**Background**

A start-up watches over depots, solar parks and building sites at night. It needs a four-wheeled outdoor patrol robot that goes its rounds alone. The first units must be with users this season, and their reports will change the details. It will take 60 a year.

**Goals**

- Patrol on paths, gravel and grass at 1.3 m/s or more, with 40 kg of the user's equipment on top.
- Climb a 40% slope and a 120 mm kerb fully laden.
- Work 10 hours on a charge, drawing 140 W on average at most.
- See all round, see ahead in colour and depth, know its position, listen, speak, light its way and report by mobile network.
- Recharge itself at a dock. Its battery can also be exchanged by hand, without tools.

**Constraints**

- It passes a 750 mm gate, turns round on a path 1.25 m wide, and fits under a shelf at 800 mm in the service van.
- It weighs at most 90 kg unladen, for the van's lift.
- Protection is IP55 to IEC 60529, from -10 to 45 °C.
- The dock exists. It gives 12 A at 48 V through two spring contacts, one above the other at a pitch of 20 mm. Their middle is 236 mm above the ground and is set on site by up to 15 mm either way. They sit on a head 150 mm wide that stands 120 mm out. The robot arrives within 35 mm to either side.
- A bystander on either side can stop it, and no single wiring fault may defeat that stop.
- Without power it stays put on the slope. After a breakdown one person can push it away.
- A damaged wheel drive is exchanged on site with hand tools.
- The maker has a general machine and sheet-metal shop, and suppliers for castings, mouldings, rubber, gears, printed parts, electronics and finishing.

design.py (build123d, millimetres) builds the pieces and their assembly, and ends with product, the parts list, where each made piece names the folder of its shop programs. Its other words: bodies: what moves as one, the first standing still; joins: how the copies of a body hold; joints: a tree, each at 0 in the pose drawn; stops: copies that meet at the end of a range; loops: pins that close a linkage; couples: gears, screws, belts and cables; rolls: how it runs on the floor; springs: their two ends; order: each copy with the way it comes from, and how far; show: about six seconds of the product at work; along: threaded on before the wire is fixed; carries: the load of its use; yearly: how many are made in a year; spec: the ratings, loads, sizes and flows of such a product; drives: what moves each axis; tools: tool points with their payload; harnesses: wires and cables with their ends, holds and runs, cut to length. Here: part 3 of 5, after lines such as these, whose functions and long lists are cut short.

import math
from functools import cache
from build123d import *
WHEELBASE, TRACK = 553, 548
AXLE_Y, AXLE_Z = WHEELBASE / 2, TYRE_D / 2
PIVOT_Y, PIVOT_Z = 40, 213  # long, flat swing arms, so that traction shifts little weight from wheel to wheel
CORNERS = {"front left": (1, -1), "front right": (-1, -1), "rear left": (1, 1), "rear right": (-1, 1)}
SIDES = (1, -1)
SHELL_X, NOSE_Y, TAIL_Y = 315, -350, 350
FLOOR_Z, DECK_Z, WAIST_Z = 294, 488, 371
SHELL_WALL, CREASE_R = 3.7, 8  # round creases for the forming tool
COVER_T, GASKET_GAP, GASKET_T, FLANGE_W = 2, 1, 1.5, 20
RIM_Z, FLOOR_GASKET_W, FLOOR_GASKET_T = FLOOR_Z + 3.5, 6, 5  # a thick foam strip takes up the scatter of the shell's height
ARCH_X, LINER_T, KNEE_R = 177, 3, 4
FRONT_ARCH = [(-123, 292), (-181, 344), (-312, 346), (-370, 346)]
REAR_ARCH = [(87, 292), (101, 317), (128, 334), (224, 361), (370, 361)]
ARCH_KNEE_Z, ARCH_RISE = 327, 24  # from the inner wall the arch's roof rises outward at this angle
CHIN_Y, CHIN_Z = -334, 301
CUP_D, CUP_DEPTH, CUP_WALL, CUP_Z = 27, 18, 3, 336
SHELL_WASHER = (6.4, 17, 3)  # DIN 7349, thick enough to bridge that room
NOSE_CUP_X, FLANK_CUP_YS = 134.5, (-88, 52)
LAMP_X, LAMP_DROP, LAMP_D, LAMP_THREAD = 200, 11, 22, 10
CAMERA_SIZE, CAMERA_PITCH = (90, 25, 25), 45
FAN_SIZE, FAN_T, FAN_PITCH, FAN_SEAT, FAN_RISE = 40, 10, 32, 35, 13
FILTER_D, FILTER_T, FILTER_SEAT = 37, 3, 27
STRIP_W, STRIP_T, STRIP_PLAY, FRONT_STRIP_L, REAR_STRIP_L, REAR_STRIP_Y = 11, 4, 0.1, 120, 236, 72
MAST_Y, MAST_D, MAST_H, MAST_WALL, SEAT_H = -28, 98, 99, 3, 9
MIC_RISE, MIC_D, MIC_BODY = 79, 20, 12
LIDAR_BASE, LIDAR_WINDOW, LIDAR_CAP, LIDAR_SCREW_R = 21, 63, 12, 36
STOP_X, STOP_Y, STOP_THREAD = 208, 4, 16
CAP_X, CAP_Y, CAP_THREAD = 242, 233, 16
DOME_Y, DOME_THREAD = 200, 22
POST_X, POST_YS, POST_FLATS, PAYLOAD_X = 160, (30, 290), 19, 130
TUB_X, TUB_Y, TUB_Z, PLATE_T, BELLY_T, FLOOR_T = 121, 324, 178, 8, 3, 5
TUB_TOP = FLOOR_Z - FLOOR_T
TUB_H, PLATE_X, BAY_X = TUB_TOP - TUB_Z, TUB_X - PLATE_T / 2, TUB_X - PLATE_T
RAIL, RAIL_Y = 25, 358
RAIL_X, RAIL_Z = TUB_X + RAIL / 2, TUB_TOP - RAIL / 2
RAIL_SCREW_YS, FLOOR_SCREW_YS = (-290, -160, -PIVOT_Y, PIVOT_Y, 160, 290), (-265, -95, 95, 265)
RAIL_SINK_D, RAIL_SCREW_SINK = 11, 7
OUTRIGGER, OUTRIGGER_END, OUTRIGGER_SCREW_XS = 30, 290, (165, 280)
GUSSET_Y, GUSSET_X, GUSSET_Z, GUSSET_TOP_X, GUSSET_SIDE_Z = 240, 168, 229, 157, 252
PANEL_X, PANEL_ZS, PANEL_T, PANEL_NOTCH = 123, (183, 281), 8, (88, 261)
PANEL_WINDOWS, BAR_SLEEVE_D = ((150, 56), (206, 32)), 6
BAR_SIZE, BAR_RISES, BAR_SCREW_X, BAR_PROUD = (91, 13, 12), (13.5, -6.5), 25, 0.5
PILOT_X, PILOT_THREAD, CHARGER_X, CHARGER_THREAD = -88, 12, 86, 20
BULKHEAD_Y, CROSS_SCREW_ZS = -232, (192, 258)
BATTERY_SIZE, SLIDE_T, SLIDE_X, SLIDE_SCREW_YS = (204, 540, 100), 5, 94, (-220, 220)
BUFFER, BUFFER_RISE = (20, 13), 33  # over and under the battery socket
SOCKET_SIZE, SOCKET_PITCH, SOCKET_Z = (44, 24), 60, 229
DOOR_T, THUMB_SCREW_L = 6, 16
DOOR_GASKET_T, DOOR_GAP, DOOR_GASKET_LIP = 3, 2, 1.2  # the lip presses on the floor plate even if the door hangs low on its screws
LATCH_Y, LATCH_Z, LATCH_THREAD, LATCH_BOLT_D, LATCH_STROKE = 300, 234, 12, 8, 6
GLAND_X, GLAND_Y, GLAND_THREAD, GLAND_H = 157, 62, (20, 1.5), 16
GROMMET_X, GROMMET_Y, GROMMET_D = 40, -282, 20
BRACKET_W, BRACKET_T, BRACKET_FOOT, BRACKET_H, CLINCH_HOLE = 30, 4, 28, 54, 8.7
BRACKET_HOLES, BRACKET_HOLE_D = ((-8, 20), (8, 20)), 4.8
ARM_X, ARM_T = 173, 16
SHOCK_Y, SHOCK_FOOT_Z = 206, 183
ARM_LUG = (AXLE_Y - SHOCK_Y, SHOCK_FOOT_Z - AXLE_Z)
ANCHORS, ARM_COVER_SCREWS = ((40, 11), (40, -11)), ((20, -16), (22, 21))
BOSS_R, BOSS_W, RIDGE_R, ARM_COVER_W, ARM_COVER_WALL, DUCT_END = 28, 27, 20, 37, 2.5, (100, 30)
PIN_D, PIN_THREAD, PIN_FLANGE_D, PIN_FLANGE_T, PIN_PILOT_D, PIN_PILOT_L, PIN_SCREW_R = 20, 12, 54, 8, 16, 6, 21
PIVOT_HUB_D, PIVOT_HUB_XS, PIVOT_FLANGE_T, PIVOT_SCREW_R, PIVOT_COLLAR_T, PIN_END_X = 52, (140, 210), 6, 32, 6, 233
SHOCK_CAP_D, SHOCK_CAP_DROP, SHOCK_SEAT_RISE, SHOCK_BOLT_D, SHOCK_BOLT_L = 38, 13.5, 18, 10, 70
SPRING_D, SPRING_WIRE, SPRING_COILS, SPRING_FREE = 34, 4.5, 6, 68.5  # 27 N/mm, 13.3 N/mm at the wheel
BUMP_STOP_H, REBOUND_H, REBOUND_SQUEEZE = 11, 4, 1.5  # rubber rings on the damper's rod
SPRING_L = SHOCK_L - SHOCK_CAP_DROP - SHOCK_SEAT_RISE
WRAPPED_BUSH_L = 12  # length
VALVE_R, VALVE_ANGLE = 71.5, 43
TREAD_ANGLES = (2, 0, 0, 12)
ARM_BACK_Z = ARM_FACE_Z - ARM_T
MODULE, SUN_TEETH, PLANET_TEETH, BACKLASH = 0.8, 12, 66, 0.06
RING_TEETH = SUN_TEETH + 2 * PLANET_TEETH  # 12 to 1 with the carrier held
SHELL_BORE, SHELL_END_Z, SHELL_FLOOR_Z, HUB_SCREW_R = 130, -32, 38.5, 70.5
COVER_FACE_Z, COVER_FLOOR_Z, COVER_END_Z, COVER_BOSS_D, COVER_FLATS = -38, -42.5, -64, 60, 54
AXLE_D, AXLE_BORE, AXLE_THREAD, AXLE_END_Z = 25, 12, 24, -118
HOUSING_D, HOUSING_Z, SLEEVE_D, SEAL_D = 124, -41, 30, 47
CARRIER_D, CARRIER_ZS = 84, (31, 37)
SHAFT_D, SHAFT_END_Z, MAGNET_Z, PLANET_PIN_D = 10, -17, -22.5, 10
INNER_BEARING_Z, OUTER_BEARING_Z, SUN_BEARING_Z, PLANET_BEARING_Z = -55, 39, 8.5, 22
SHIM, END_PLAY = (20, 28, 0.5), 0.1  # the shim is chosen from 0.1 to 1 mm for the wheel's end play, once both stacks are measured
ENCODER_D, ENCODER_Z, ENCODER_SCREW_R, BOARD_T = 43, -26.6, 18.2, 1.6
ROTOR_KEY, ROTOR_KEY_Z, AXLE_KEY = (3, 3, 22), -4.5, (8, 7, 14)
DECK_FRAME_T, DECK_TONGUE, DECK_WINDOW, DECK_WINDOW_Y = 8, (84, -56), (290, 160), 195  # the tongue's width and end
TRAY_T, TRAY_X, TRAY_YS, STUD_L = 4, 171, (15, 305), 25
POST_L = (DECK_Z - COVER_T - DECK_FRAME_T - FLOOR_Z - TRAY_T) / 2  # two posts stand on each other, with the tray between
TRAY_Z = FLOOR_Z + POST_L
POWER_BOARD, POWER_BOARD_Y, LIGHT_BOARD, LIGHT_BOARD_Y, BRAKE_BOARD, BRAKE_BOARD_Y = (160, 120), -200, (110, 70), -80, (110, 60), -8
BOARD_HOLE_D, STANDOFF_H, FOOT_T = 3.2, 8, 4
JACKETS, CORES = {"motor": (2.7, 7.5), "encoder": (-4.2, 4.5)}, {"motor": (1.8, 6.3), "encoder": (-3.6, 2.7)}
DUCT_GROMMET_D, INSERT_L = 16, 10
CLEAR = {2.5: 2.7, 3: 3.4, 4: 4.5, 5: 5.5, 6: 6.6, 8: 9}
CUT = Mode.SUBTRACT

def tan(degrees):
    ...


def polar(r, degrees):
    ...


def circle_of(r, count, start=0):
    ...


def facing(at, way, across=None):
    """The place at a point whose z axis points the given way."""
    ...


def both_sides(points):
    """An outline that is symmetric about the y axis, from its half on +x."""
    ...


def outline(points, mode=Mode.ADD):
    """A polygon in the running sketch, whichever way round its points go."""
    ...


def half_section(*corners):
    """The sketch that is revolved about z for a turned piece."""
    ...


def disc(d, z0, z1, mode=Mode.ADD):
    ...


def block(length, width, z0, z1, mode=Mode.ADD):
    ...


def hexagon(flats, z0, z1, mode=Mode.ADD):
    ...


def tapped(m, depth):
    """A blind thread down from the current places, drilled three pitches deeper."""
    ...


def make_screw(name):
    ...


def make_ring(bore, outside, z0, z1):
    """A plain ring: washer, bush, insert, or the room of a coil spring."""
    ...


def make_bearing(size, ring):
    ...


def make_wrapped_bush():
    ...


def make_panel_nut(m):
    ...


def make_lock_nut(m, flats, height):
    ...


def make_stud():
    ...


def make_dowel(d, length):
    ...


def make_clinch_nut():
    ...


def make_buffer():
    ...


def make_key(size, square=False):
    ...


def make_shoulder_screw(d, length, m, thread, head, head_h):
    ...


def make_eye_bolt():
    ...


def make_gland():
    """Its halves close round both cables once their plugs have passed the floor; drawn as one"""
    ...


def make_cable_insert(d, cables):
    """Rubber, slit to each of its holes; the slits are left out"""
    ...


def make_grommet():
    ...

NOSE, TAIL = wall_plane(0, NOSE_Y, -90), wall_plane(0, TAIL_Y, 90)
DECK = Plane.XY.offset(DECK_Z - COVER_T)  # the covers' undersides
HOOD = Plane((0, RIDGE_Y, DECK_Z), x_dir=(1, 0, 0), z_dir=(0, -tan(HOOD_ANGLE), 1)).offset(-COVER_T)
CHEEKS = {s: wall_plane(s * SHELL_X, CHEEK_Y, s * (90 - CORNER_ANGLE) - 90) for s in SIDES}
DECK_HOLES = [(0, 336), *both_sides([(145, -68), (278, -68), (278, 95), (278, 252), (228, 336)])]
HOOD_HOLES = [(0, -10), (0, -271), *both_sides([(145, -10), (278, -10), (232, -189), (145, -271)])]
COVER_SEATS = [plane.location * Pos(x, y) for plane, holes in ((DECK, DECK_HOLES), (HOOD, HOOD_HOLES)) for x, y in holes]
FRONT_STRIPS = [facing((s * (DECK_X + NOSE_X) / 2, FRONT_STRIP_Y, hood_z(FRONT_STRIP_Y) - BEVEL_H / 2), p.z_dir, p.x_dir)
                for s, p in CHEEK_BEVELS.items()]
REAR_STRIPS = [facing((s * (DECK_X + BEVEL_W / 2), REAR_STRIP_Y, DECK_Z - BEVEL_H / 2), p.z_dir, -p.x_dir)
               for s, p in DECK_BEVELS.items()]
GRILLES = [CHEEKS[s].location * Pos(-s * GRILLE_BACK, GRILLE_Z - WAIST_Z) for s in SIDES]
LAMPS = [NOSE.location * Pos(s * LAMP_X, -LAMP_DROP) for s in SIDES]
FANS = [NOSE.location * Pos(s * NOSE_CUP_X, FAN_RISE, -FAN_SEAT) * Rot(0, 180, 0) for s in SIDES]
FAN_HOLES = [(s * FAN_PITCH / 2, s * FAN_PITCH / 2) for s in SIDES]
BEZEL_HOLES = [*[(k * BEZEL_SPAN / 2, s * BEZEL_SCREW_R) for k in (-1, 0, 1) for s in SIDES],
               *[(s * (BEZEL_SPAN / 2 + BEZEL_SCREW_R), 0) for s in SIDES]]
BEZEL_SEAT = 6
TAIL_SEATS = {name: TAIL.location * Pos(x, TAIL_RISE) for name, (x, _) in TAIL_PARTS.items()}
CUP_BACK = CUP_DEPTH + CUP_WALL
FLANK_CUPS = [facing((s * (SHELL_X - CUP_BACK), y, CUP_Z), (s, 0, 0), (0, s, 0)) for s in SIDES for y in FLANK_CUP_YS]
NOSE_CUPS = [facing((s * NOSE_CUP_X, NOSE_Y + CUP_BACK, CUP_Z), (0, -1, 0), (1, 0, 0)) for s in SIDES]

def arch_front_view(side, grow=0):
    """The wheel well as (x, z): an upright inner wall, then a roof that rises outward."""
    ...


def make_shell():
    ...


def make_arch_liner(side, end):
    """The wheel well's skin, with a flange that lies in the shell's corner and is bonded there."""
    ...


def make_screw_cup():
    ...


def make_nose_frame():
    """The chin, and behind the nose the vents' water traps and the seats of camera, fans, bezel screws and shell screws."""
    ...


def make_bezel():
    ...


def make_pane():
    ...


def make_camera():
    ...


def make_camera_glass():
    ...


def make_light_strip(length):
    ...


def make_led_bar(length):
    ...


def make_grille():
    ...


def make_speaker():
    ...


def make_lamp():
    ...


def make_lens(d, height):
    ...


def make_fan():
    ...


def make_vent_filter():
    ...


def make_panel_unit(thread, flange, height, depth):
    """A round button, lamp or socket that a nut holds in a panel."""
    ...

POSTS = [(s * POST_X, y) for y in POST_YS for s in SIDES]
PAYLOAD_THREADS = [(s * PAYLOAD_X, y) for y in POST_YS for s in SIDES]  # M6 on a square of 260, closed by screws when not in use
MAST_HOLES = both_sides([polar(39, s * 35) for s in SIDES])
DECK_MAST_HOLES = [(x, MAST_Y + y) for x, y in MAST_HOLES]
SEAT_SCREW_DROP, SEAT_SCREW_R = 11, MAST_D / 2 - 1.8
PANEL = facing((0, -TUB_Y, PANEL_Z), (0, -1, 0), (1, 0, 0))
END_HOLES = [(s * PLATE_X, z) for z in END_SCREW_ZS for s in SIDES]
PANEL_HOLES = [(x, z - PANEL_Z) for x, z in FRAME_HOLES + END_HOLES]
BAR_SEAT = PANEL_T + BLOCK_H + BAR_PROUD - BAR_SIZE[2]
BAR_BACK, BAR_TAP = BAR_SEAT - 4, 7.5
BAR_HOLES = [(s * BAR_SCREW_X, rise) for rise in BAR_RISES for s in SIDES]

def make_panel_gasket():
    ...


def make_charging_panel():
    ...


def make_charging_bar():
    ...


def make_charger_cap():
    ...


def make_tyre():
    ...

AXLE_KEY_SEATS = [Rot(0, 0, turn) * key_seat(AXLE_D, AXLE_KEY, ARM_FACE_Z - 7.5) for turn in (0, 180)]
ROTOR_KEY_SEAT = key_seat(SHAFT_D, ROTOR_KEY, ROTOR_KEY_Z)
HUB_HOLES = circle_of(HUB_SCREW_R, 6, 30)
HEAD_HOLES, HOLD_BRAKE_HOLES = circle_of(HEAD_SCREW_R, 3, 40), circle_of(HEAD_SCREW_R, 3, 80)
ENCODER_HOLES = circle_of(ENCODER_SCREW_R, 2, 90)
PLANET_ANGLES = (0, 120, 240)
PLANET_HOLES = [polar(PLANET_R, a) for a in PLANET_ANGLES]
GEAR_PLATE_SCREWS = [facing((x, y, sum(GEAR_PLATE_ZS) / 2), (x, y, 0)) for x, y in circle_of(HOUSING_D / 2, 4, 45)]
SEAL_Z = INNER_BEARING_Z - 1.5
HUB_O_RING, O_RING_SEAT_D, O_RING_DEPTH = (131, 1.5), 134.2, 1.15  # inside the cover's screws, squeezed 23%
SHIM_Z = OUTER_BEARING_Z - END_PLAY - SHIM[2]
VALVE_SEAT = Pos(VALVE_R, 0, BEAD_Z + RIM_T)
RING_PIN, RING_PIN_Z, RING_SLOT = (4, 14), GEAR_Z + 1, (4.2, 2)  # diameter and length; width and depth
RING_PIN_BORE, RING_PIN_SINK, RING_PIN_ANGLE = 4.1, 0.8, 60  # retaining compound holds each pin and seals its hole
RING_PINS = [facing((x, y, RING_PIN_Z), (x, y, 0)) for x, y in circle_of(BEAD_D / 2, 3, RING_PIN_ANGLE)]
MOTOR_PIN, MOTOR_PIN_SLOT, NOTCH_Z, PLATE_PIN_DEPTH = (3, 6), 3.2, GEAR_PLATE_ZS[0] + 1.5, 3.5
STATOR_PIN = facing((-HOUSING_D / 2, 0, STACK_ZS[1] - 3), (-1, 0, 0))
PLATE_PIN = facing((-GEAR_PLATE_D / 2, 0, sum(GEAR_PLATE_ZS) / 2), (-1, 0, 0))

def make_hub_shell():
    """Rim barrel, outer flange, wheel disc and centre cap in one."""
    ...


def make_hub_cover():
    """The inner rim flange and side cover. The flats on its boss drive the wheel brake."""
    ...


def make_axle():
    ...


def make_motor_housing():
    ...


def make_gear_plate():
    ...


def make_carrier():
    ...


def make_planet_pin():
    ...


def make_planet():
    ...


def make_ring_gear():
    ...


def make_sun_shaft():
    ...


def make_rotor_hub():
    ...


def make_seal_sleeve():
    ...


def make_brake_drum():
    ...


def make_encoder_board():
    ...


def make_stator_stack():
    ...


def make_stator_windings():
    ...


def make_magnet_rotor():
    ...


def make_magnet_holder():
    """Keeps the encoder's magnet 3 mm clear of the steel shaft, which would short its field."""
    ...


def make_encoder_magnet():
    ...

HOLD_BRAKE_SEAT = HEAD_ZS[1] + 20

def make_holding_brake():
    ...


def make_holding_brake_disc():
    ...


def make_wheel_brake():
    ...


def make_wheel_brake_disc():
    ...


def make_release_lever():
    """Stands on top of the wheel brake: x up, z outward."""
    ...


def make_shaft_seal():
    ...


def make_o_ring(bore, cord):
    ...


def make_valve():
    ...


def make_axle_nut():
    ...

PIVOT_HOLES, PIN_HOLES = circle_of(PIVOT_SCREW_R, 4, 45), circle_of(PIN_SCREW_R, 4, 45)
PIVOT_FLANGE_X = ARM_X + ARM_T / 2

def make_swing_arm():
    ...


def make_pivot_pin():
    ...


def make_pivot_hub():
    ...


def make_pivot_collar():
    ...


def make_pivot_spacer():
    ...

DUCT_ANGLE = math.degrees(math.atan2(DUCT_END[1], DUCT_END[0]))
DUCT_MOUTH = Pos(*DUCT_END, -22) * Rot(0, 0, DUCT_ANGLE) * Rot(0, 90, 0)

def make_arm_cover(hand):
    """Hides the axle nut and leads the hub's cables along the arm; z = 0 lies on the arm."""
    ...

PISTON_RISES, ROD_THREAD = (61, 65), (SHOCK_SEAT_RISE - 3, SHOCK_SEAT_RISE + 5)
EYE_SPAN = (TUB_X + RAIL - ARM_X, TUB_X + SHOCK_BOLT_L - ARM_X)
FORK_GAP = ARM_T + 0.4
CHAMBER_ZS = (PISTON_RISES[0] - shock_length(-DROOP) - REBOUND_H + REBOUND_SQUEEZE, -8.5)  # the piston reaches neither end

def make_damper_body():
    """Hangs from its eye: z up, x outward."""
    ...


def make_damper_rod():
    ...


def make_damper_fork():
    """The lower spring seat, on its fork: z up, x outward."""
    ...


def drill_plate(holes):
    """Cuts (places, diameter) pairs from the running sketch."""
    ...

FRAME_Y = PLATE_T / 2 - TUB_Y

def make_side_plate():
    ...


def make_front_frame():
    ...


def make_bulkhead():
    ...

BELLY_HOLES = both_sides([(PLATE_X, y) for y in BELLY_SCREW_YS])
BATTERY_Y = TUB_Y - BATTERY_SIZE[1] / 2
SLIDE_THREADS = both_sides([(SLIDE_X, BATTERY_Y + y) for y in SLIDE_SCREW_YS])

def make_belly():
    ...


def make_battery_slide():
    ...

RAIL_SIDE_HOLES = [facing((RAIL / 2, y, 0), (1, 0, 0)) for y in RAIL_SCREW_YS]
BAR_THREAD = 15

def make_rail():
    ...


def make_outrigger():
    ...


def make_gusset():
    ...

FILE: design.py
def make_door(thickness=DOOR_T, top_gap=0.5):
    with BuildPart() as door:
        with BuildSketch():
            RectangleRounded(2 * PANEL_X, TUB_H + BELLY_T - top_gap, 3, align=(Align.CENTER, Align.MIN))
            with Locations(*both_sides([(RAIL_X, RAIL_Z - TUB_Z + BELLY_T)])):
                Rectangle(RAIL + 2, RAIL + 4, mode=CUT)
            drill_plate([([(x, z - TUB_Z + BELLY_T) for x, z in END_HOLES], CLEAR[4] + 0.3)])
        extrude(amount=thickness)
    return door.part


def make_door_gasket():
    """Its face seals on the ends of side plates and belly, its upper edge on the floor plate."""
    return make_door(DOOR_GASKET_T, -DOOR_GASKET_LIP)


@cache
def make_thumb_screw():
    with BuildPart() as screw:
        revolve(half_section((0, -THUMB_SCREW_L), (4, -THUMB_SCREW_L), (4, 0), (8, 0), (8, 6), (16, 6, 0.5), (16, 9.5, 0.5), (0, 9.5)), Axis.Z)
    return screw.part


@cache
def make_battery():
    width, length, height = BATTERY_SIZE
    with BuildPart() as battery:
        block(width, length, 0, height)
        chamfer(battery.edges(), 2)
        with Locations(facing((0, -length / 2, SOCKET_Z - TUB_Z - SLIDE_T), (0, -1, 0), (1, 0, 0))):
            block(SOCKET_SIZE[0] + 0.6, SOCKET_SIZE[1] + 0.6, 0, -15, CUT)  # blind-mate plug; the buffers stop the battery before it bottoms
        with Locations(facing((0, length / 2, height / 2), (0, 1, 0), (1, 0, 0))):
            block(110, 56, 0, -25, CUT)
            block(110, 14, 0, -7)  # handle
        with Locations(*[facing((s * width / 2, LATCH_Y - BATTERY_Y - 1, LATCH_Z - TUB_Z - SLIDE_T), (s, 0, 0), (0, 1, 0)) for s in SIDES]):
            block(LATCH_BOLT_D + 4, LATCH_BOLT_D + 3, 0, -LATCH_STROKE - 1, CUT)  # the latches drop in before the buffers press
    return battery.part


LATCH_NOSE = BATTERY_SIZE[0] / 2 + 1 - TUB_X


@cache
def make_latch_body():
    """Screwed through a side plate and set by its lock nut: z outward, x toward the tail."""
    with BuildPart() as body:
        disc(LATCH_THREAD, LATCH_NOSE, 10)
        hexagon(17, 0, 4)
        disc(LATCH_BOLT_D + 0.1, LATCH_NOSE, -2, CUT)
        disc(5.1, -2, 10, CUT)
    return body.part


@cache
def make_latch_bolt():
    """The battery pushes the bevel aside on its way in; pulled and turned, the knob rests open."""
    tip, r = LATCH_NOSE - LATCH_STROKE, LATCH_BOLT_D / 2
    with BuildPart() as bolt:
        revolve(half_section((0, tip), (LATCH_BOLT_D, tip), (LATCH_BOLT_D, -12), (5, -12), (5, 10), (12, 10), (12, 17), (20, 19),
                             (20, 24, 1.5), (0, 24)), Axis.Z)
        with BuildSketch(Plane.XZ):
            outline([(r - LATCH_STROKE, tip), (r, tip), (r, LATCH_NOSE)])
        extrude(amount=r, both=True, mode=CUT)
    return bolt.part


SOCKET_NOSE = TUB_Y - BATTERY_SIZE[1] + 12 - BULKHEAD_Y - PLATE_T / 2


@cache
def make_battery_socket():
    with BuildPart() as socket:
        block(*SOCKET_SIZE, 0, SOCKET_NOSE)
        chamfer(socket.edges().group_by(Axis.Z)[-1], 2)
        block(SOCKET_PITCH + 14, SOCKET_SIZE[1] + 6, 0, 4)
        block(30, 16, -12, 0)
        with GridLocations(SOCKET_PITCH, 0, 2, 1):
            disc(5, 0, 4, CUT)
    return socket.part


@cache
def make_shell_bracket():
    """The upright's outer face lies on y = 0, the foot runs toward +y."""
    t = BRACKET_T
    with BuildPart() as bracket:
        with BuildSketch(Plane.YZ):
            outline([(0, 0), (BRACKET_FOOT, 0), (BRACKET_FOOT, t), (t, t), (t, BRACKET_H), (0, BRACKET_H)])
            fillet(vertices().sort_by_distance((t, t, 0))[0], t)
            fillet(vertices().sort_by_distance((0, 0, 0))[0], 2 * t)
        extrude(amount=BRACKET_W / 2, both=True)
        with Locations(*BRACKET_HOLES):
            disc(BRACKET_HOLE_D, 0, t, CUT)
        with Locations(BRACKET_EYE):
            disc(CLINCH_HOLE, 0, -t, CUT)
    return bracket.part


BRACKET_EYE = facing((0, 0, CUP_Z - FLOOR_Z), (0, -1, 0), (1, 0, 0))
BRACKETS = [at * BRACKET_EYE.inverse() for at in FLANK_CUPS + NOSE_CUPS]
POST_THREADS = [Pos(0, 0, POST_L), Rot(180, 0, 0)]


@cache
def make_post():
    with BuildPart() as post:
        hexagon(POST_FLATS, 0, POST_L)
        with Locations(*POST_THREADS):
            tapped(6, BAR_THREAD)
    return post.part


# ================================================================ electrical units
PLUGS = {"XT30": (10.2, 5.2, 6), "MR30": (11.7, 5.5, 6), "JST GH 8": (11.2, 4.2, 3), "JST XH 2": (7.3, 5.7, 5),
         "JST XH 3": (9.8, 5.7, 5), "JST XH 5": (14.8, 5.7, 5), "Micro-Fit 2x1": (6.9, 3.9, 6), "USB-A": (12.2, 4.7, 12),
         "USB-C": (9, 3.4, 6.5), "RJ45": (11.7, 6.6, 13), "SMA": (8, 8, 4), "jack": (4, 4, 14),
         "pluggable 3.81 2": (8.4, 11, 6), "pluggable 3.81 4": (16, 11, 6)}  # mouth and depth of each socket
# Each unit: case size, screw places on its foot, where its copies stand, and its sockets as (plug, face, u, v).
UNITS = {
    "Servo drive": ((66, 64, 26), [(25, 37), (-25, -37)],
                    [Pos(s * 228, 30 if e > 0 else -68, FLOOR_Z) * Rot(0, 0, 90 - 90 * s) for s, e in CORNERS.values()],
                    {"motor": ("MR30", "top", -16, 0), "encoder": ("JST GH 8", "top", -16, 18), "control": ("JST XH 5", "top", -16, -20),
                     "power": ("XT30", "top", 24, 0), "can a": ("JST XH 3", "top", 8, -22), "can b": ("JST XH 3", "top", 8, 22)}),
    "Converter": ((130, 70, 34), both_sides([(55, 40), (55, -40)]), [Pos(0, 95, FLOOR_Z)],
                  {"48 V": ("XT30", "top", 50, -20), "12 V": ("XT30", "top", -50, -20),
                   "24 V": ("Micro-Fit 2x1", "top", -20, 22), "5 V": ("Micro-Fit 2x1", "top", -50, 22)}),
    "Safety relay": ((100, 70, 23), [(40, 40), (-40, -40)], [Pos(0, 215, FLOOR_Z)],
                     {"supply": ("pluggable 3.81 4", "top", -20, -22), "stops": ("pluggable 3.81 4", "top", 38, 16),
                      "coil": ("pluggable 3.81 4", "top", 38, -22), "reset": ("pluggable 3.81 2", "top", 0, 24)}),
    "Brake chopper": ((120, 44, 24), both_sides([(50, 27), (50, -27)]), [Pos(-132, -173, FLOOR_Z) * Rot(0, 0, 90)],
                      {"power": ("XT30", "top", -45, 0)}),
    "Inertial unit": ((36, 30, 14), [(12, 20), (-12, -20)], [Pos(40, 48, TRAY_Z + TRAY_T)], {"usb": ("USB-C", "rear", -3, 9)}),
    "Computer": ((120, 140, 48), both_sides([(50, 75), (50, -75)]), [Pos(-85, 185, TRAY_Z + TRAY_T)],
                 {"power": ("Micro-Fit 2x1", "front", -48, 16), "can": ("JST XH 3", "front", -30, 16),
                  "audio": ("JST XH 2", "front", -14, 16), "camera": ("USB-A", "front", 6, 34), "mic": ("jack", "front", 26, 34),
                  "imu": ("USB-A", "left", -15, 9), "lan": ("RJ45", "left", -55, 20), "gnss": ("USB-A", "left", 25, 14),
                  "fan": ("JST XH 2", "right", 0, 30)}),
    "Router": ((90, 110, 40), both_sides([(35, 60), (35, -60)]), [Pos(115, 140, TRAY_Z + TRAY_T)],
               {"power": ("Micro-Fit 2x1", "front", 10, 16), "lidar": ("RJ45", "front", -25, 22),
                "lan": ("RJ45", "right", 20, 20), "aerial": ("SMA", "rear", -25, 30)}),
    "Satellite receiver": ((60, 44, 22), [(22, 27), (-22, -27)], [Pos(110, 250, TRAY_Z + TRAY_T)],
                           {"usb": ("USB-C", "right", 0, 14), "aerial": ("SMA", "top", 0, 0)}),
}
CONTACTOR, CONTACTOR_HOLES = Pos(125, -195, FLOOR_Z), [(0, 27), (0, -27)]
CONTACTOR_H, CONTACTOR_STUDS = 50, [(0, 10), (0, -10)]
BOARDS = {"Power board": (POWER_BOARD, POWER_BOARD_Y), "Light board": (LIGHT_BOARD, LIGHT_BOARD_Y), "Brake board": (BRAKE_BOARD, BRAKE_BOARD_Y)}
COMPUTER_H = UNITS["Computer"][0][2]
COMPUTER_FAN = UNITS["Computer"][2][0] * Pos(0, 0, COMPUTER_H)  # blows through the fins and stirs the air against the aluminium deck


def board_holes(size):
    return both_sides([(size[0] / 2 - 5, s * (size[1] / 2 - 5)) for s in SIDES])


def socket_place(unit, name):
    """The middle of a socket's mouth on its unit: z the way the plug comes out, x along the pins."""
    (length, width, height), _, _, sockets = UNITS[unit]
    _, face, u, v = sockets[name]
    return facing(*{"top": ((u, v, height), (0, 0, 1), (0, 1, 0)),
                    "front": ((u, -width / 2, v), (0, -1, 0), (1, 0, 0)), "rear": ((u, width / 2, v), (0, 1, 0), (1, 0, 0)),
                    "left": ((length / 2, u, v), (1, 0, 0), (0, 1, 0)), "right": ((-length / 2, u, v), (-1, 0, 0), (0, 1, 0))}[face])


@cache
def make_unit(unit):
    (length, width, height), screws, _, sockets = UNITS[unit]
    with BuildPart() as case:
        block(length, width, 0, height)
        fillet(case.edges().filter_by(Axis.Z), 3)
        block(length, width + 20, 0, FOOT_T)
        with Locations(*screws):
            disc(CLEAR[4], 0, FOOT_T, CUT)
        if unit == "Computer":
            with GridLocations(8, 0, 14, 1):
                block(4.5, width, height - 7, height, CUT)  # cooling fins
            with Locations(*FAN_HOLES):
                disc(7, height - 7, height)
                disc(3, height - 8, height, CUT)
        for name, (plug, *_) in sockets.items():
            with Locations(socket_place(unit, name)):
                block(PLUGS[plug][0] + 0.3, PLUGS[plug][1] + 0.3, 0, -PLUGS[plug][2], CUT)
    return case.part


@cache
def make_contactor():
    with BuildPart() as contactor:
        disc(40, 0, CONTACTOR_H)
        block(18, 66, 0, FOOT_T)
        with Locations(*CONTACTOR_HOLES):
            disc(CLEAR[4], 0, FOOT_T, CUT)
        with Locations(*CONTACTOR_STUDS):
            disc(11, CONTACTOR_H, CONTACTOR_H + 3)
            disc(5, CONTACTOR_H, CONTACTOR_H + 12)
    return contactor.part


@cache
def make_board(size):
    with BuildPart() as board:
        with BuildSketch():
            Rectangle(*size)
            drill_plate([(board_holes(size), BOARD_HOLE_D)])
        extrude(amount=BOARD_T)
    return board.part


@cache
def make_standoff():
    with BuildPart() as standoff:
        hexagon(5.5, 0, STANDOFF_H)
        disc(3, 0, -6)
        disc(3, STANDOFF_H, STANDOFF_H - 6, CUT)
    return standoff.part


@cache
def make_tie_mount():
    with BuildPart() as mount:
        block(19, 19, 0, 1.5)
        block(9, 7, 0, 5)
        block(5, 7, 1.5, 3.5, CUT)
    return mount.part


def on_floor(x, y, along=(0, 1, 0)):
    return "Floor plate-1", facing((x, y, FLOOR_Z), (0, 0, 1), along)


def on_tray(x, y):
    return "Electronics tray-1", facing((x, y, TRAY_Z + TRAY_T), (0, 0, 1), (0, 1, 0))


HANDS = {"left": 1, "right": -1}
# Each tie mount: what it sticks on, and its place, with x along the cable.
TIES = {"converter": on_floor(72, -30), "coil front": on_floor(122, -135), "coil middle": on_floor(98, 10),
        "coil rear": on_floor(95, 130),
        "tail front": on_floor(-72, -30), "tail side": on_floor(-85, 80), "tail middle": on_floor(-85, 170),
        "tail rear": on_floor(-35, 295),
        "tail wall": ("Shell-1", TAIL.location * Pos(35, 0, -SHELL_WALL) * Rot(180, 0, 90)),
        "camera front": on_floor(-89, -215), "camera": on_tray(-79, 28), "computer": on_tray(-133, 30), "audio": on_tray(-102, 30),
        "router": on_tray(125, 28), "bus end": on_floor(160, -104, (1, 0, 0)),
        "bus": on_floor(0, 37, (1, 0, 0)), "stops": ("Electronics tray-1", facing((38, 140, TRAY_Z), (0, 0, -1), (0, 1, 0)))}
for hand, s in HANDS.items():
    knee_x, knee_z = arch_front_view(s, LINER_T)[-1]
    TIES |= {f"{hand} drives": on_floor(s * 98, -80), f"{hand} fork": on_floor(s * 182, -19, (1, 0, 0)),
             f"{hand} stop": ("Electronics tray-1", facing((s * 115, 28, TRAY_Z), (0, 0, -1), (1, 0, 0))),
             f"{hand} cheek": ("Shell-1", CHEEKS[s].location * Pos(-s * 82, 12, -SHELL_WALL) * Rot(180, 0, 0)),
             f"{hand} liner": (f"Front {hand} liner-1", facing((knee_x, -186, knee_z), (-s * tan(ARCH_RISE), 0, 1),
                                                              (s, 0, tan(ARCH_RISE))) * Pos(14, 0))}
TIES |= {corner: on_floor(s * 122, e * 14 + 7, (1, 0, 0)) for corner, (s, e) in CORNERS.items()}
TIES["relay"] = "Converter-1", facing((12, 100, FLOOR_Z + UNITS["Converter"][0][2]), (0, 0, 1), (0, 1, 0))
TIE_COPIES = {name: f"Tie mount-{k + 1}" for k, name in enumerate(TIES)}
UNIT_SCREWS = [at * Pos(x, y, FOOT_T) for _, screws, places, _ in [*UNITS.values(), (0, CONTACTOR_HOLES, [CONTACTOR], 0)]
               for at in places for x, y in screws]
FLOOR_UNIT_SCREWS = [at for at in UNIT_SCREWS if at.position.Z < TRAY_Z]
TRAY_UNIT_SCREWS = [at for at in UNIT_SCREWS if at.position.Z > TRAY_Z]
BRACKET_SCREWS = [at * Pos(x, y, BRACKET_T) for at in BRACKETS for x, y in BRACKET_HOLES]
STANDOFFS = [(x, centre + y) for size, centre in BOARDS.values() for x, y in board_holes(size)]
FLOOR_THREADS = [tuple(at.position)[:2] for at in FLOOR_UNIT_SCREWS + BRACKET_SCREWS]
TRAY_THREADS = [tuple(at.position)[:2] for at in TRAY_UNIT_SCREWS]
FLOOR_HOLES = both_sides([*[(RAIL_X, y) for y in FLOOR_SCREW_YS], *[(x, 0) for x in OUTRIGGER_SCREW_XS]])
GUSSET_HOLES = [(s * GUSSET_TOP_X, e * GUSSET_Y) for s, e in CORNERS.values()]
GLANDS = [(s * GLAND_X, e * GLAND_Y) for s, e in CORNERS.values()]
GLAND_SEATS = [facing((x, y, FLOOR_Z), (0, 0, 1), (x, 0, 0)) for x, y in GLANDS]
GROMMETS = both_sides([(GROMMET_X, GROMMET_Y)])
FLOOR_FRONT, FLOOR_REAR, FLOOR_X = FRONT_ARCH[0][0] - 1, REAR_ARCH[0][0], SHELL_X + 0.5
FLOOR_OUTLINE = both_sides([(ARCH_X, CHIN_Y + 1), (ARCH_X, FLOOR_FRONT), (FLOOR_X, FLOOR_FRONT), (FLOOR_X, FLOOR_REAR), (ARCH_X, FLOOR_REAR),
                            (ARCH_X, TAIL_Y + 0.5)])


@cache
def make_floor_gasket():
    with BuildPart() as gasket:
        with BuildSketch():
            outline(FLOOR_OUTLINE)
            offset(amount=-FLOOR_GASKET_W, kind=Kind.INTERSECTION, mode=CUT)
            fillet(vertices(), 3)
            with Locations(*both_sides([(NOSE_CUP_X, NOSE_Y + CUP_BACK)])):
                Rectangle(BRACKET_W + 2, FLOOR_GASKET_W, align=(Align.CENTER, Align.MIN), mode=CUT)
        extrude(amount=FLOOR_GASKET_T)
    return gasket.part


@cache
def make_floor():
    with BuildPart() as floor:
        with BuildSketch():
            outline(FLOOR_OUTLINE)
            fillet(vertices(), 3)
            drill_plate([(FLOOR_HOLES + POSTS, CLEAR[6]), (GUSSET_HOLES, CLEAR[4]), (GLANDS, GLAND_THREAD[0]), (GROMMETS, GROMMET_D),
                         (FLOOR_THREADS, 4), (STANDOFFS + SLIDE_THREADS, 3)])
        extrude(amount=FLOOR_T)
    return floor.part


@cache
def make_deck_frame():
    """Leads the loads of mast and payload from the thin deck into the posts"""
    with BuildPart() as frame:
        with BuildSketch():
            tongue, end = DECK_TONGUE
            outline(both_sides([(tongue / 2, end), (tongue / 2, TRAY_YS[0]), (TRAY_X, TRAY_YS[0]), (TRAY_X, TRAY_YS[1])]))
            fillet(vertices(), 8)
            with Locations((0, DECK_WINDOW_Y)):
                RectangleRounded(*DECK_WINDOW, 20, mode=CUT)
            drill_plate([(POSTS, CLEAR[6]), (PAYLOAD_THREADS, 6), ([(0, MAST_Y)], 44), (DECK_MAST_HOLES, CLEAR[4] + 0.3)])
        extrude(amount=DECK_FRAME_T)
    return frame.part


@cache
def make_tray():
    with BuildPart() as tray:
        with BuildSketch():
            with Locations((0, sum(TRAY_YS) / 2)):
                RectangleRounded(2 * TRAY_X, TRAY_YS[1] - TRAY_YS[0], 8)
            drill_plate([(POSTS, CLEAR[6]), (TRAY_THREADS, 4)])
        extrude(amount=TRAY_T)
    return tray.part


# ================================================================ where the copies stand
def on_each(places, *within):
    return [at * inner for at in places for inner in within]


def heads_up(points, z):
    return [Pos(x, y, z) for x, y in points]


def heads_down(points, z):
    return [Pos(x, y, z) * Rot(180, 0, 0) for x, y in points]


def in_mesh(hub):
    """The wheel's place with the valve at its angle, to the nearest tooth of the ring gear."""
    valve = Plane(hub).to_local_coords(hub.position + Vector(0, *polar(1, 180 - VALVE_ANGLE)))
    pitch = 360 / RING_TEETH
    return hub * Rot(0, 0, (math.degrees(math.atan2(valve.Y, valve.X)) // pitch + 0.5) * pitch)


FLIP = Rot(180, 0, 0)
HUBS = [facing((s * TRACK / 2, e * AXLE_Y, AXLE_Z), (s, 0, 0), (0, -e, 0)) for s, e in CORNERS.values()]  # x toward the pivot
FRONT_HUBS, REAR_HUBS = HUBS[:2], HUBS[2:]
WHEELS = [in_mesh(hub) for hub in HUBS]
TYRES = [facing(at.position, Plane(at).z_dir, (0, *polar(1, 180 - turn))) for at, turn in zip(HUBS, TREAD_ANGLES)]
PLANET_AXES = on_each(HUBS, *heads_up(PLANET_HOLES, 0))
PLANETS = on_each(HUBS, *[Pos(x, y) * Rot(0, 0, a + (a * SUN_TEETH + 180) / PLANET_TEETH) for a, (x, y) in zip(PLANET_ANGLES, PLANET_HOLES)])
ARMS = [facing((s * ARM_X, e * AXLE_Y, AXLE_Z), (-e, 0, 0), (0, -e, 0)) for s, e in CORNERS.values()]
ARM_COVERS = on_each(HUBS, Pos(0, 0, ARM_BACK_Z))
DUCTS = [at * facing((DUCT_END[0], -s * e * DUCT_END[1], DUCT_MOUTH.position.Z), (*polar(1, -s * e * DUCT_ANGLE), 0), (0, 0, 1))
         for at, (s, e) in zip(ARM_COVERS, CORNERS.values())]  # z along the cables, x outward
PIVOTS = [facing((0, e * PIVOT_Y, PIVOT_Z), (s, 0, 0), (0, 1, 0)) for s, e in CORNERS.values()]
SHOCK_TOPS, SHOCK_FEET = [[facing((s * ARM_X, e * SHOCK_Y, z), (0, 0, 1), (s, 0, 0)) for s, e in CORNERS.values()]
                          for z in (RAIL_Z, SHOCK_FOOT_Z)]
OUTWARD = Rot(0, 90, 0)
TURNED = [Rot(0, 0, 0), Rot(0, 0, 180)]
SLIDES = on_each([Pos(0, BATTERY_Y, TUB_Z), Pos(0, BATTERY_Y, TUB_TOP) * FLIP], *[at * Pos(SLIDE_X, 0) for at in TURNED])
SOCKET = facing((0, BULKHEAD_Y + PLATE_T / 2, SOCKET_Z), (0, 1, 0), (1, 0, 0))
DOOR = facing((0, TUB_Y, TUB_Z - BELLY_T), (0, 1, 0), (-1, 0, 0))
LATCHES = [facing((s * TUB_X, LATCH_Y, LATCH_Z), (s, 0, 0), (0, 1, 0)) for s in SIDES]
MAST = Pos(0, MAST_Y, DECK_Z)
LIDAR = MAST * Pos(0, 0, MAST_H + SEAT_H)
MIC = MAST * facing((0, -MAST_D / 2 - 0.5, MIC_RISE), (0, -1, 0))
STOPS, CAPS = heads_up(both_sides([(STOP_X, STOP_Y)]), DECK_Z), heads_up(both_sides([(CAP_X, CAP_Y)]), DECK_Z)
DOME, UNDER_DECK, BEHIND_SHELL = Pos(0, DOME_Y, DECK_Z), Pos(0, 0, -COVER_T) * FLIP, Pos(0, 0, -SHELL_WALL) * FLIP
PILOT, CHARGER = PANEL * Pos(PILOT_X, 0, PANEL_T), PANEL * Pos(CHARGER_X, 0, PANEL_T)
INLET_FAN, OUTLET_FAN = FANS[0], FANS[1] * Pos(0, 0, FAN_T) * FLIP
TAIL_BUTTONS = [TAIL_SEATS[name] for name in ("power", "reset", "release")]
EYE_BOLTS = [facing((s * RAIL_X, e * RAIL_Y, RAIL_Z), (0, e, 0), (1, 0, 1)) for s, e in CORNERS.values()]

# Each kind of screw: its standard, and the places of its heads.
SCREWS = {
    "Housing screw": ("ISO10642 M5x12", on_each(HUBS, *heads_down(HEAD_HOLES, HOUSING_Z))),
    "Encoder screw": ("ISO4762 M2.5x6", on_each(HUBS, *heads_up(ENCODER_HOLES, ENCODER_Z + BOARD_T))),
    "Holding brake screw": ("ISO4762 M3x25", on_each(REAR_HUBS, *heads_up(HOLD_BRAKE_HOLES, HOLD_BRAKE_SEAT))),
    "Gear plate screw": ("ISO10642 M3x10", on_each(HUBS, *GEAR_PLATE_SCREWS)),
    "Hub cover screw": ("ISO4762 M4x14", on_each(WHEELS, *heads_down(HUB_HOLES, COVER_FACE_Z))),
    "Brake anchor screw": ("ISO4762 M6x30", on_each(FRONT_HUBS, *heads_down(ANCHORS, ARM_BACK_Z))),
    "Arm cover screw": ("ISO4762 M4x35", [at * Pos(u, -s * e * v, -BOSS_W) * FLIP
                                          for at, (s, e) in zip(ARM_COVERS, CORNERS.values()) for u, v in ARM_COVER_SCREWS]),
    "Pivot hub screw": ("ISO4762 M5x20", on_each(PIVOTS, *heads_up(PIVOT_HOLES, PIVOT_FLANGE_X + PIVOT_FLANGE_T))),
    "Pivot pin screw": ("ISO4762 M6x16", on_each(PIVOTS, *heads_up(PIN_HOLES, TUB_X + PIN_FLANGE_T))),
    "Rail screw": ("ISO4762 M6x25", [at * Pos(RAIL_X - RAIL_SCREW_SINK, 0, RAIL_Z) * hole for at in TURNED for hole in RAIL_SIDE_HOLES]),
    "Cross member screw": ("ISO7380 M4x16", [facing((s * TUB_X, y, z), (s, 0, 0))
                                             for s in SIDES for y in (FRAME_Y, BULKHEAD_Y) for z in CROSS_SCREW_ZS]),
    "Gusset screw": ("ISO7380 M4x16", [facing((s * BAY_X, e * GUSSET_Y, GUSSET_SIDE_Z), (-s, 0, 0)) for s, e in CORNERS.values()]),
    "Gusset top screw": ("ISO7380 M4x12", heads_up(GUSSET_HOLES, FLOOR_Z)),
    "Belly screw, thread lock": ("ISO7380 M4x12", heads_down(BELLY_HOLES, TUB_Z - BELLY_T)),
    "Slide screw, thread lock": ("ISO10642 M3x8", heads_up(SLIDE_THREADS, TUB_Z + SLIDE_T) + heads_down(SLIDE_THREADS, TUB_TOP - SLIDE_T)),
    "Socket screw": ("ISO7380 M4x12", on_each([SOCKET], *heads_up(both_sides([(SOCKET_PITCH / 2, 0)]), 4))),
    "Floor screw, thread lock": ("ISO4762 M6x16", heads_up(FLOOR_HOLES, FLOOR_Z)),
    "Post screw, thread lock": ("ISO4762 M6x16", heads_down(POSTS, TUB_TOP)),
    "Payload screw, nylon patch": ("ISO7380 M6x10", heads_up(PAYLOAD_THREADS, DECK_Z)),
    "Deck frame screw, thread lock": ("ISO7380 M6x20", heads_up(POSTS, DECK_Z)),
    "Bracket screw, thread lock": ("ISO7380 M4x8", BRACKET_SCREWS),
    "Floor unit screw, nylon patch": ("ISO7380 M4x8", FLOOR_UNIT_SCREWS),
    "Tray unit screw, thread lock": ("ISO7380 M4x8", TRAY_UNIT_SCREWS),
    "Board screw": ("ISO7380 M3x6", heads_up(STANDOFFS, FLOOR_Z + STANDOFF_H + BOARD_T)),
    "Shell screw": ("ISO7380 M6x16", on_each(FLANK_CUPS + NOSE_CUPS, Pos(0, 0, CUP_WALL + SHELL_WASHER[2]))),
    "Deck screw": ("ISO7380 M3x6", on_each([DECK.location], *heads_up(DECK_HOLES, COVER_T))),
    "Hood screw": ("ISO7380 M3x6", on_each([HOOD.location], *heads_up(HOOD_HOLES, COVER_T))),
    "Bezel screw": ("TAPPING 2.9x19", on_each([NOSE.location], *heads_up(BEZEL_HOLES, BEZEL_SEAT))),
    "Camera screw": ("ISO7380 M3x6", on_each([NOSE.location], *heads_down(both_sides([(CAMERA_PITCH / 2, 0)]), -CAMERA_SIZE[2] - 3))),
    "Fan screw": ("TAPPING 2.9x16", on_each(FANS, *heads_up(FAN_HOLES, FAN_T))),
    "Computer fan screw": ("ISO7380 M3x16", on_each([COMPUTER_FAN], *heads_up(FAN_HOLES, FAN_T))),
    "Mast screw": ("ISO7380 M4x16", on_each([MAST], *heads_down(MAST_HOLES, -COVER_T - DECK_FRAME_T))),
    "Seat screw": ("TAPPING 2.9x9.5", [MAST * facing((s * SEAT_SCREW_R, 0, MAST_H - SEAT_SCREW_DROP), (s, 0, 0)) for s in SIDES]),
    "Lidar screw": ("ISO4762 M3x10", on_each([LIDAR], *heads_down(circle_of(LIDAR_SCREW_R, 3, 90), -5))),
    "Panel screw, thread lock": ("ISO10642 M4x16", on_each([PANEL], *heads_up(PANEL_HOLES, PANEL_T))),
    "Bar screw": ("ISO7380 M4x10", on_each([PANEL], *heads_down(BAR_HOLES, BAR_BACK))),
}


def screws(name):
    standard, places = SCREWS[name]
    return [at * make_screw(standard) for at in places]


def copies(piece, places, z=0):
    return [at * Pos(0, 0, z) * piece for at in places]


PIVOT_BEARINGS = on_each(PIVOTS, Pos(0, 0, PIVOT_HUB_XS[0]), Pos(0, 0, PIVOT_HUB_XS[1] - 12))
UPRIGHT = Rot(90, 0, 0)

if __name__ == "__main__":
    assembly = Compound(children=[
        *copies(make_side_plate(), [facing((x, 0, TUB_Z), (1, 0, 0), (0, 1, 0)) for x in (BAY_X, -TUB_X)]),  # Side plate
        Pos(0, FRAME_Y + PLATE_T / 2, TUB_Z) * UPRIGHT * make_front_frame(),  # Front frame-1
        Pos(0, BULKHEAD_Y + PLATE_T / 2, TUB_Z) * UPRIGHT * make_bulkhead(),  # Bulkhead-1
        Pos(0, 0, TUB_Z - BELLY_T) * make_belly(),  # Belly plate-1
        *copies(make_battery_slide(), SLIDES),  # Battery slide
        *copies(make_rail(), on_each(TURNED, Pos(RAIL_X, 0, RAIL_Z))),  # Rail
        *copies(make_eye_bolt(), EYE_BOLTS),  # Eye bolt
        *copies(make_gusset(), [facing((s * TUB_X, e * GUSSET_Y, TUB_TOP), (0, -s, 0), (s, 0, 0)) for s, e in CORNERS.values()],
                -PLATE_T / 2),  # Gusset
        *copies(make_outrigger(), on_each(TURNED, Pos(OUTRIGGER_END, 0, TUB_TOP - OUTRIGGER / 2))),  # Outrigger
        Pos(0, 0, TUB_TOP) * make_floor(),  # Floor plate-1
        Pos(0, 0, FLOOR_Z) * make_floor_gasket(),  # Floor gasket-1
        *copies(make_gland(), GLAND_SEATS),  # Cable gland
        *copies(make_grommet(), heads_up(GROMMETS, TUB_TOP)),  # Grommet
        *copies(make_shell_bracket(), BRACKETS),  # Shell bracket
        *copies(make_clinch_nut(), on_each(FLANK_CUPS + NOSE_CUPS, FLIP), BRACKET_T),  # Bracket nut
        *copies(make_post(), heads_up(POSTS, FLOOR_Z) + heads_up(POSTS, TRAY_Z + TRAY_T)),  # Deck post
        *copies(make_stud(), heads_up(POSTS, TRAY_Z + (TRAY_T + STUD_L) / 2)),  # Post stud
        Pos(0, 0, TRAY_Z) * make_tray(),  # Electronics tray-1
        Pos(0, BATTERY_Y, TUB_Z + SLIDE_T) * make_battery(),  # Battery-1
        SOCKET * make_battery_socket(),  # Battery socket-1
        *copies(make_buffer(), on_each([SOCKET], *heads_down([(0, s * BUFFER_RISE) for s in SIDES], 0))),  # Battery buffer
        *copies(make_latch_body(), LATCHES),  # Battery latch
        *copies(make_latch_bolt(), LATCHES),  # Battery latch bolt
        DOOR * Pos(0, 0, DOOR_GAP - DOOR_GASKET_T) * make_door_gasket(),  # Door gasket-1
        DOOR * Pos(0, 0, DOOR_GAP) * make_door(),  # Battery door-1
        *copies(make_thumb_screw(), [facing((x, TUB_Y, z), (0, 1, 0)) for x, z in END_HOLES], DOOR_GAP + DOOR_T),  # Thumb screw

        PANEL * make_charging_panel(),  # Charging panel-1
        PANEL * make_panel_gasket(),  # Panel gasket-1
        *copies(make_ring(4.3, BAR_SLEEVE_D, 0, BAR_SEAT - BAR_BACK), on_each([PANEL], *heads_up(BAR_HOLES, BAR_BACK))),  # Bar sleeve
        *copies(make_charging_bar(), [PANEL * Pos(0, rise, BAR_SEAT) for rise in BAR_RISES]),  # Charging bar
        PILOT * make_panel_unit(PILOT_THREAD, 15, 2, 20),  # Charge lamp-1
        PILOT * Pos(0, 0, 1) * make_lens(PILOT_THREAD - 3, 2),  # Charge lamp lens-1
        PILOT * Pos(0, 0, -PANEL_T) * FLIP * make_panel_nut(PILOT_THREAD),  # Charge lamp nut-1
        CHARGER * make_panel_unit(CHARGER_THREAD, 25, 3, 20),  # Charger socket-1
        CHARGER * Pos(0, 0, 3) * make_charger_cap(),  # Charger socket cap-1
        *copies(make_panel_nut(CHARGER_THREAD), [CHARGER * Pos(0, 0, -PANEL_T) * FLIP, TAIL_SEATS["user"] * BEHIND_SHELL]),  # Socket nut

        *copies(make_pivot_pin(), PIVOTS),  # Pivot pin
        *copies(make_pivot_hub(), PIVOTS),  # Pivot hub
        *copies(make_bearing("6004", "inner"), PIVOT_BEARINGS),  # Pivot bearing inner
        *copies(make_bearing("6004", "outer"), PIVOT_BEARINGS),  # Pivot bearing outer
        *copies(make_pivot_spacer(), PIVOTS),  # Pivot spacer
        *copies(make_pivot_collar(), PIVOTS, PIVOT_HUB_XS[1]),  # Pivot collar
        *copies(make_lock_nut(12, 18, 10.8), PIVOTS, PIVOT_HUB_XS[1] + PIVOT_COLLAR_T),  # Pivot nut
        *copies(make_swing_arm(), ARMS),  # Swing arm
        *copies(make_wrapped_bush(), on_each(ARMS, Pos(*ARM_LUG)), -WRAPPED_BUSH_L / 2),  # Arm bush
        *copies(make_arm_cover(1), ARM_COVERS[::3]),  # Arm cover A
        *copies(make_arm_cover(-1), ARM_COVERS[1:3]),  # Arm cover B
        *copies(make_cable_insert(DUCT_GROMMET_D, JACKETS), DUCTS, -INSERT_L / 2),  # Duct grommet
        *copies(make_damper_body(), SHOCK_TOPS),  # Damper body
        *copies(make_damper_rod(), SHOCK_FEET),  # Damper rod
        *copies(make_damper_fork(), SHOCK_FEET),  # Damper fork
        *copies(make_ring(7.7, 20, 0, BUMP_STOP_H), SHOCK_FEET, ROD_THREAD[1]),  # Bump stop
        *copies(make_ring(8.4, 18, 0, REBOUND_H), SHOCK_TOPS, CHAMBER_ZS[0]),  # Rebound buffer
        *copies(make_ring(SPRING_D - 2 * SPRING_WIRE, SPRING_D, 0, SPRING_L), SHOCK_FEET, SHOCK_SEAT_RISE),  # Coil spring
        *copies(make_shoulder_screw(SHOCK_BOLT_D, SHOCK_BOLT_L, 8, 13, 16, 7), on_each(SHOCK_TOPS, OUTWARD * FLIP), -EYE_SPAN[1]),  # Upper damper bolt
        *copies(make_lock_nut(8, 13, 6.8), on_each(SHOCK_TOPS, OUTWARD), EYE_SPAN[1]),  # Damper nut
        *copies(make_shoulder_screw(8, 20, 6, 11, 13, 5.5), on_each(SHOCK_FEET, OUTWARD), -FORK_GAP / 2),  # Lower damper bolt

        *copies(make_axle(), HUBS),  # Axle
        *copies(make_cable_insert(AXLE_BORE, CORES), HUBS, AXLE_END_Z + 1),  # Axle bung
        *copies(make_key(AXLE_KEY, square=True), on_each(HUBS, *AXLE_KEY_SEATS)),  # Axle key
        *copies(make_axle_nut(), on_each(ARM_COVERS, FLIP)),  # Axle nut
        *copies(make_seal_sleeve(), HUBS),  # Axle sleeve
        *copies(make_motor_housing(), HUBS),  # Motor housing
        *copies(make_encoder_board(), HUBS, ENCODER_Z),  # Encoder board
        *copies(make_stator_stack(), HUBS),  # Motor stator
        *copies(make_dowel(*MOTOR_PIN), on_each(HUBS, STATOR_PIN), -MOTOR_PIN[1]),  # Stator pin
        *copies(make_stator_windings(), HUBS),  # Motor windings
        *copies(make_magnet_rotor(), HUBS),  # Motor rotor
        *copies(make_rotor_hub(), HUBS),  # Rotor hub
        *copies(make_key(ROTOR_KEY), on_each(HUBS, ROTOR_KEY_SEAT)),  # Rotor key
        *copies(make_magnet_holder(), HUBS),  # Magnet holder
        *copies(make_encoder_magnet(), HUBS, MAGNET_Z),  # Encoder magnet
        *copies(make_sun_shaft(), HUBS),  # Sun shaft
        *copies(make_gear_plate(), HUBS),  # Gear plate
        *copies(make_dowel(*MOTOR_PIN), on_each(HUBS, PLATE_PIN), -PLATE_PIN_DEPTH),  # Gear plate pin
        *copies(make_bearing("6800", "inner"), HUBS, SUN_BEARING_Z),  # Sun bearing inner
        *copies(make_bearing("6800", "outer"), HUBS, SUN_BEARING_Z),  # Sun bearing outer
        *copies(make_bearing("696", "inner"), HUBS, CARRIER_ZS[0]),  # Pilot bearing inner
        *copies(make_bearing("696", "outer"), HUBS, CARRIER_ZS[0]),  # Pilot bearing outer
        *copies(make_planet_pin(), PLANET_AXES),  # Planet pin
        *copies(make_bearing("6001", "inner"), PLANET_AXES, PLANET_BEARING_Z),  # Planet bearing inner
        *copies(make_bearing("6001", "outer"), PLANET_AXES, PLANET_BEARING_Z),  # Planet bearing outer
        *copies(make_planet(), PLANETS),  # Planet gear
        *copies(make_carrier(), HUBS),  # Planet carrier
        *copies(make_ring(*SHIM[:2], 0, SHIM[2]), HUBS, SHIM_Z),  # Bearing shim
        *copies(make_ring_gear(), WHEELS),  # Ring gear
        *copies(make_dowel(*RING_PIN), on_each(WHEELS, *RING_PINS), -RING_PIN[1] - RING_PIN_SINK),  # Ring gear pin
        *copies(make_bearing("6004", "inner"), HUBS, OUTER_BEARING_Z),  # Outboard bearing inner
        *copies(make_bearing("6004", "outer"), HUBS, OUTER_BEARING_Z),  # Outboard bearing outer
        *copies(make_bearing("6005", "inner"), HUBS, INNER_BEARING_Z),  # Inboard bearing inner
        *copies(make_bearing("6005", "outer"), HUBS, INNER_BEARING_Z),  # Inboard bearing outer
        *copies(make_hub_shell(), WHEELS),  # Hub shell
        *copies(make_hub_cover(), WHEELS),  # Hub cover
        *copies(make_o_ring(*HUB_O_RING), HUBS, SHELL_END_Z + O_RING_DEPTH / 2),  # Hub O-ring
        *copies(make_shaft_seal(), HUBS, SEAL_Z - 7),  # Shaft seal
        *copies(make_valve(), on_each(WHEELS, VALVE_SEAT)),  # Tyre valve
        *copies(make_tyre(), TYRES),  # Tyre
        *copies(make_holding_brake(), REAR_HUBS),  # Holding brake
        *copies(make_holding_brake_disc(), REAR_HUBS),  # Holding brake disc
        *copies(make_wheel_brake(), FRONT_HUBS),  # Wheel brake
        *copies(make_wheel_brake_disc(), WHEELS[:2]),  # Wheel brake disc
        *copies(make_release_lever(), [facing(at.position, Plane(at).z_dir, (0, 0, 1)) for at in FRONT_HUBS]),  # Brake release lever
        *copies(make_brake_drum(), FRONT_HUBS),  # Brake cover

        Pos() * make_shell(),  # Shell-1
        Pos() * make_arch_liner(1, -1),  # Front left liner-1
        Pos() * make_arch_liner(-1, -1),  # Front right liner-1
        Pos() * make_arch_liner(1, 1),  # Rear left liner-1
        Pos() * make_arch_liner(-1, 1),  # Rear right liner-1
        *copies(make_screw_cup(), FLANK_CUPS),  # Screw cup
        *copies(make_ring(*SHELL_WASHER[:2], 0, SHELL_WASHER[2]), FLANK_CUPS + NOSE_CUPS, CUP_WALL),  # Shell washer
        *copies(make_ring(3, 4, -5, 0), COVER_SEATS),  # Shell insert
        NOSE.location * make_nose_frame(),  # Nose frame-1
        NOSE.location * make_bezel(),  # Camera bezel-1
        NOSE.location * make_pane(),  # Camera panel-1
        NOSE.location * make_camera(),  # Depth camera-1
        NOSE.location * make_camera_glass(),  # Depth camera window-1
        *copies(make_fan(), [INLET_FAN, OUTLET_FAN, COMPUTER_FAN]),  # Fan
        *copies(make_vent_filter(), FANS, FILTER_SEAT - FAN_SEAT),  # Vent filter
        *copies(make_lamp(), LAMPS),  # Head lamp
        *copies(make_lens(15, 5), LAMPS, 3),  # Head lamp lens
        *copies(make_panel_nut(LAMP_THREAD), on_each(LAMPS, BEHIND_SHELL)),  # Head lamp nut
        *copies(make_light_strip(FRONT_STRIP_L), FRONT_STRIPS, -SHELL_WALL),  # Front light strip
        *copies(make_light_strip(REAR_STRIP_L), REAR_STRIPS, -SHELL_WALL),  # Rear light strip
        *copies(make_led_bar(FRONT_STRIP_L), FRONT_STRIPS, -SHELL_WALL),  # Front LED bar
        *copies(make_led_bar(REAR_STRIP_L), REAR_STRIPS, -SHELL_WALL),  # Rear LED bar
        *copies(make_grille(), GRILLES),  # Speaker grille
        *copies(make_speaker(), GRILLES, -2),  # Speaker
        TAIL_SEATS["power"] * make_panel_unit(16, 19, 2, 24),  # Power button-1
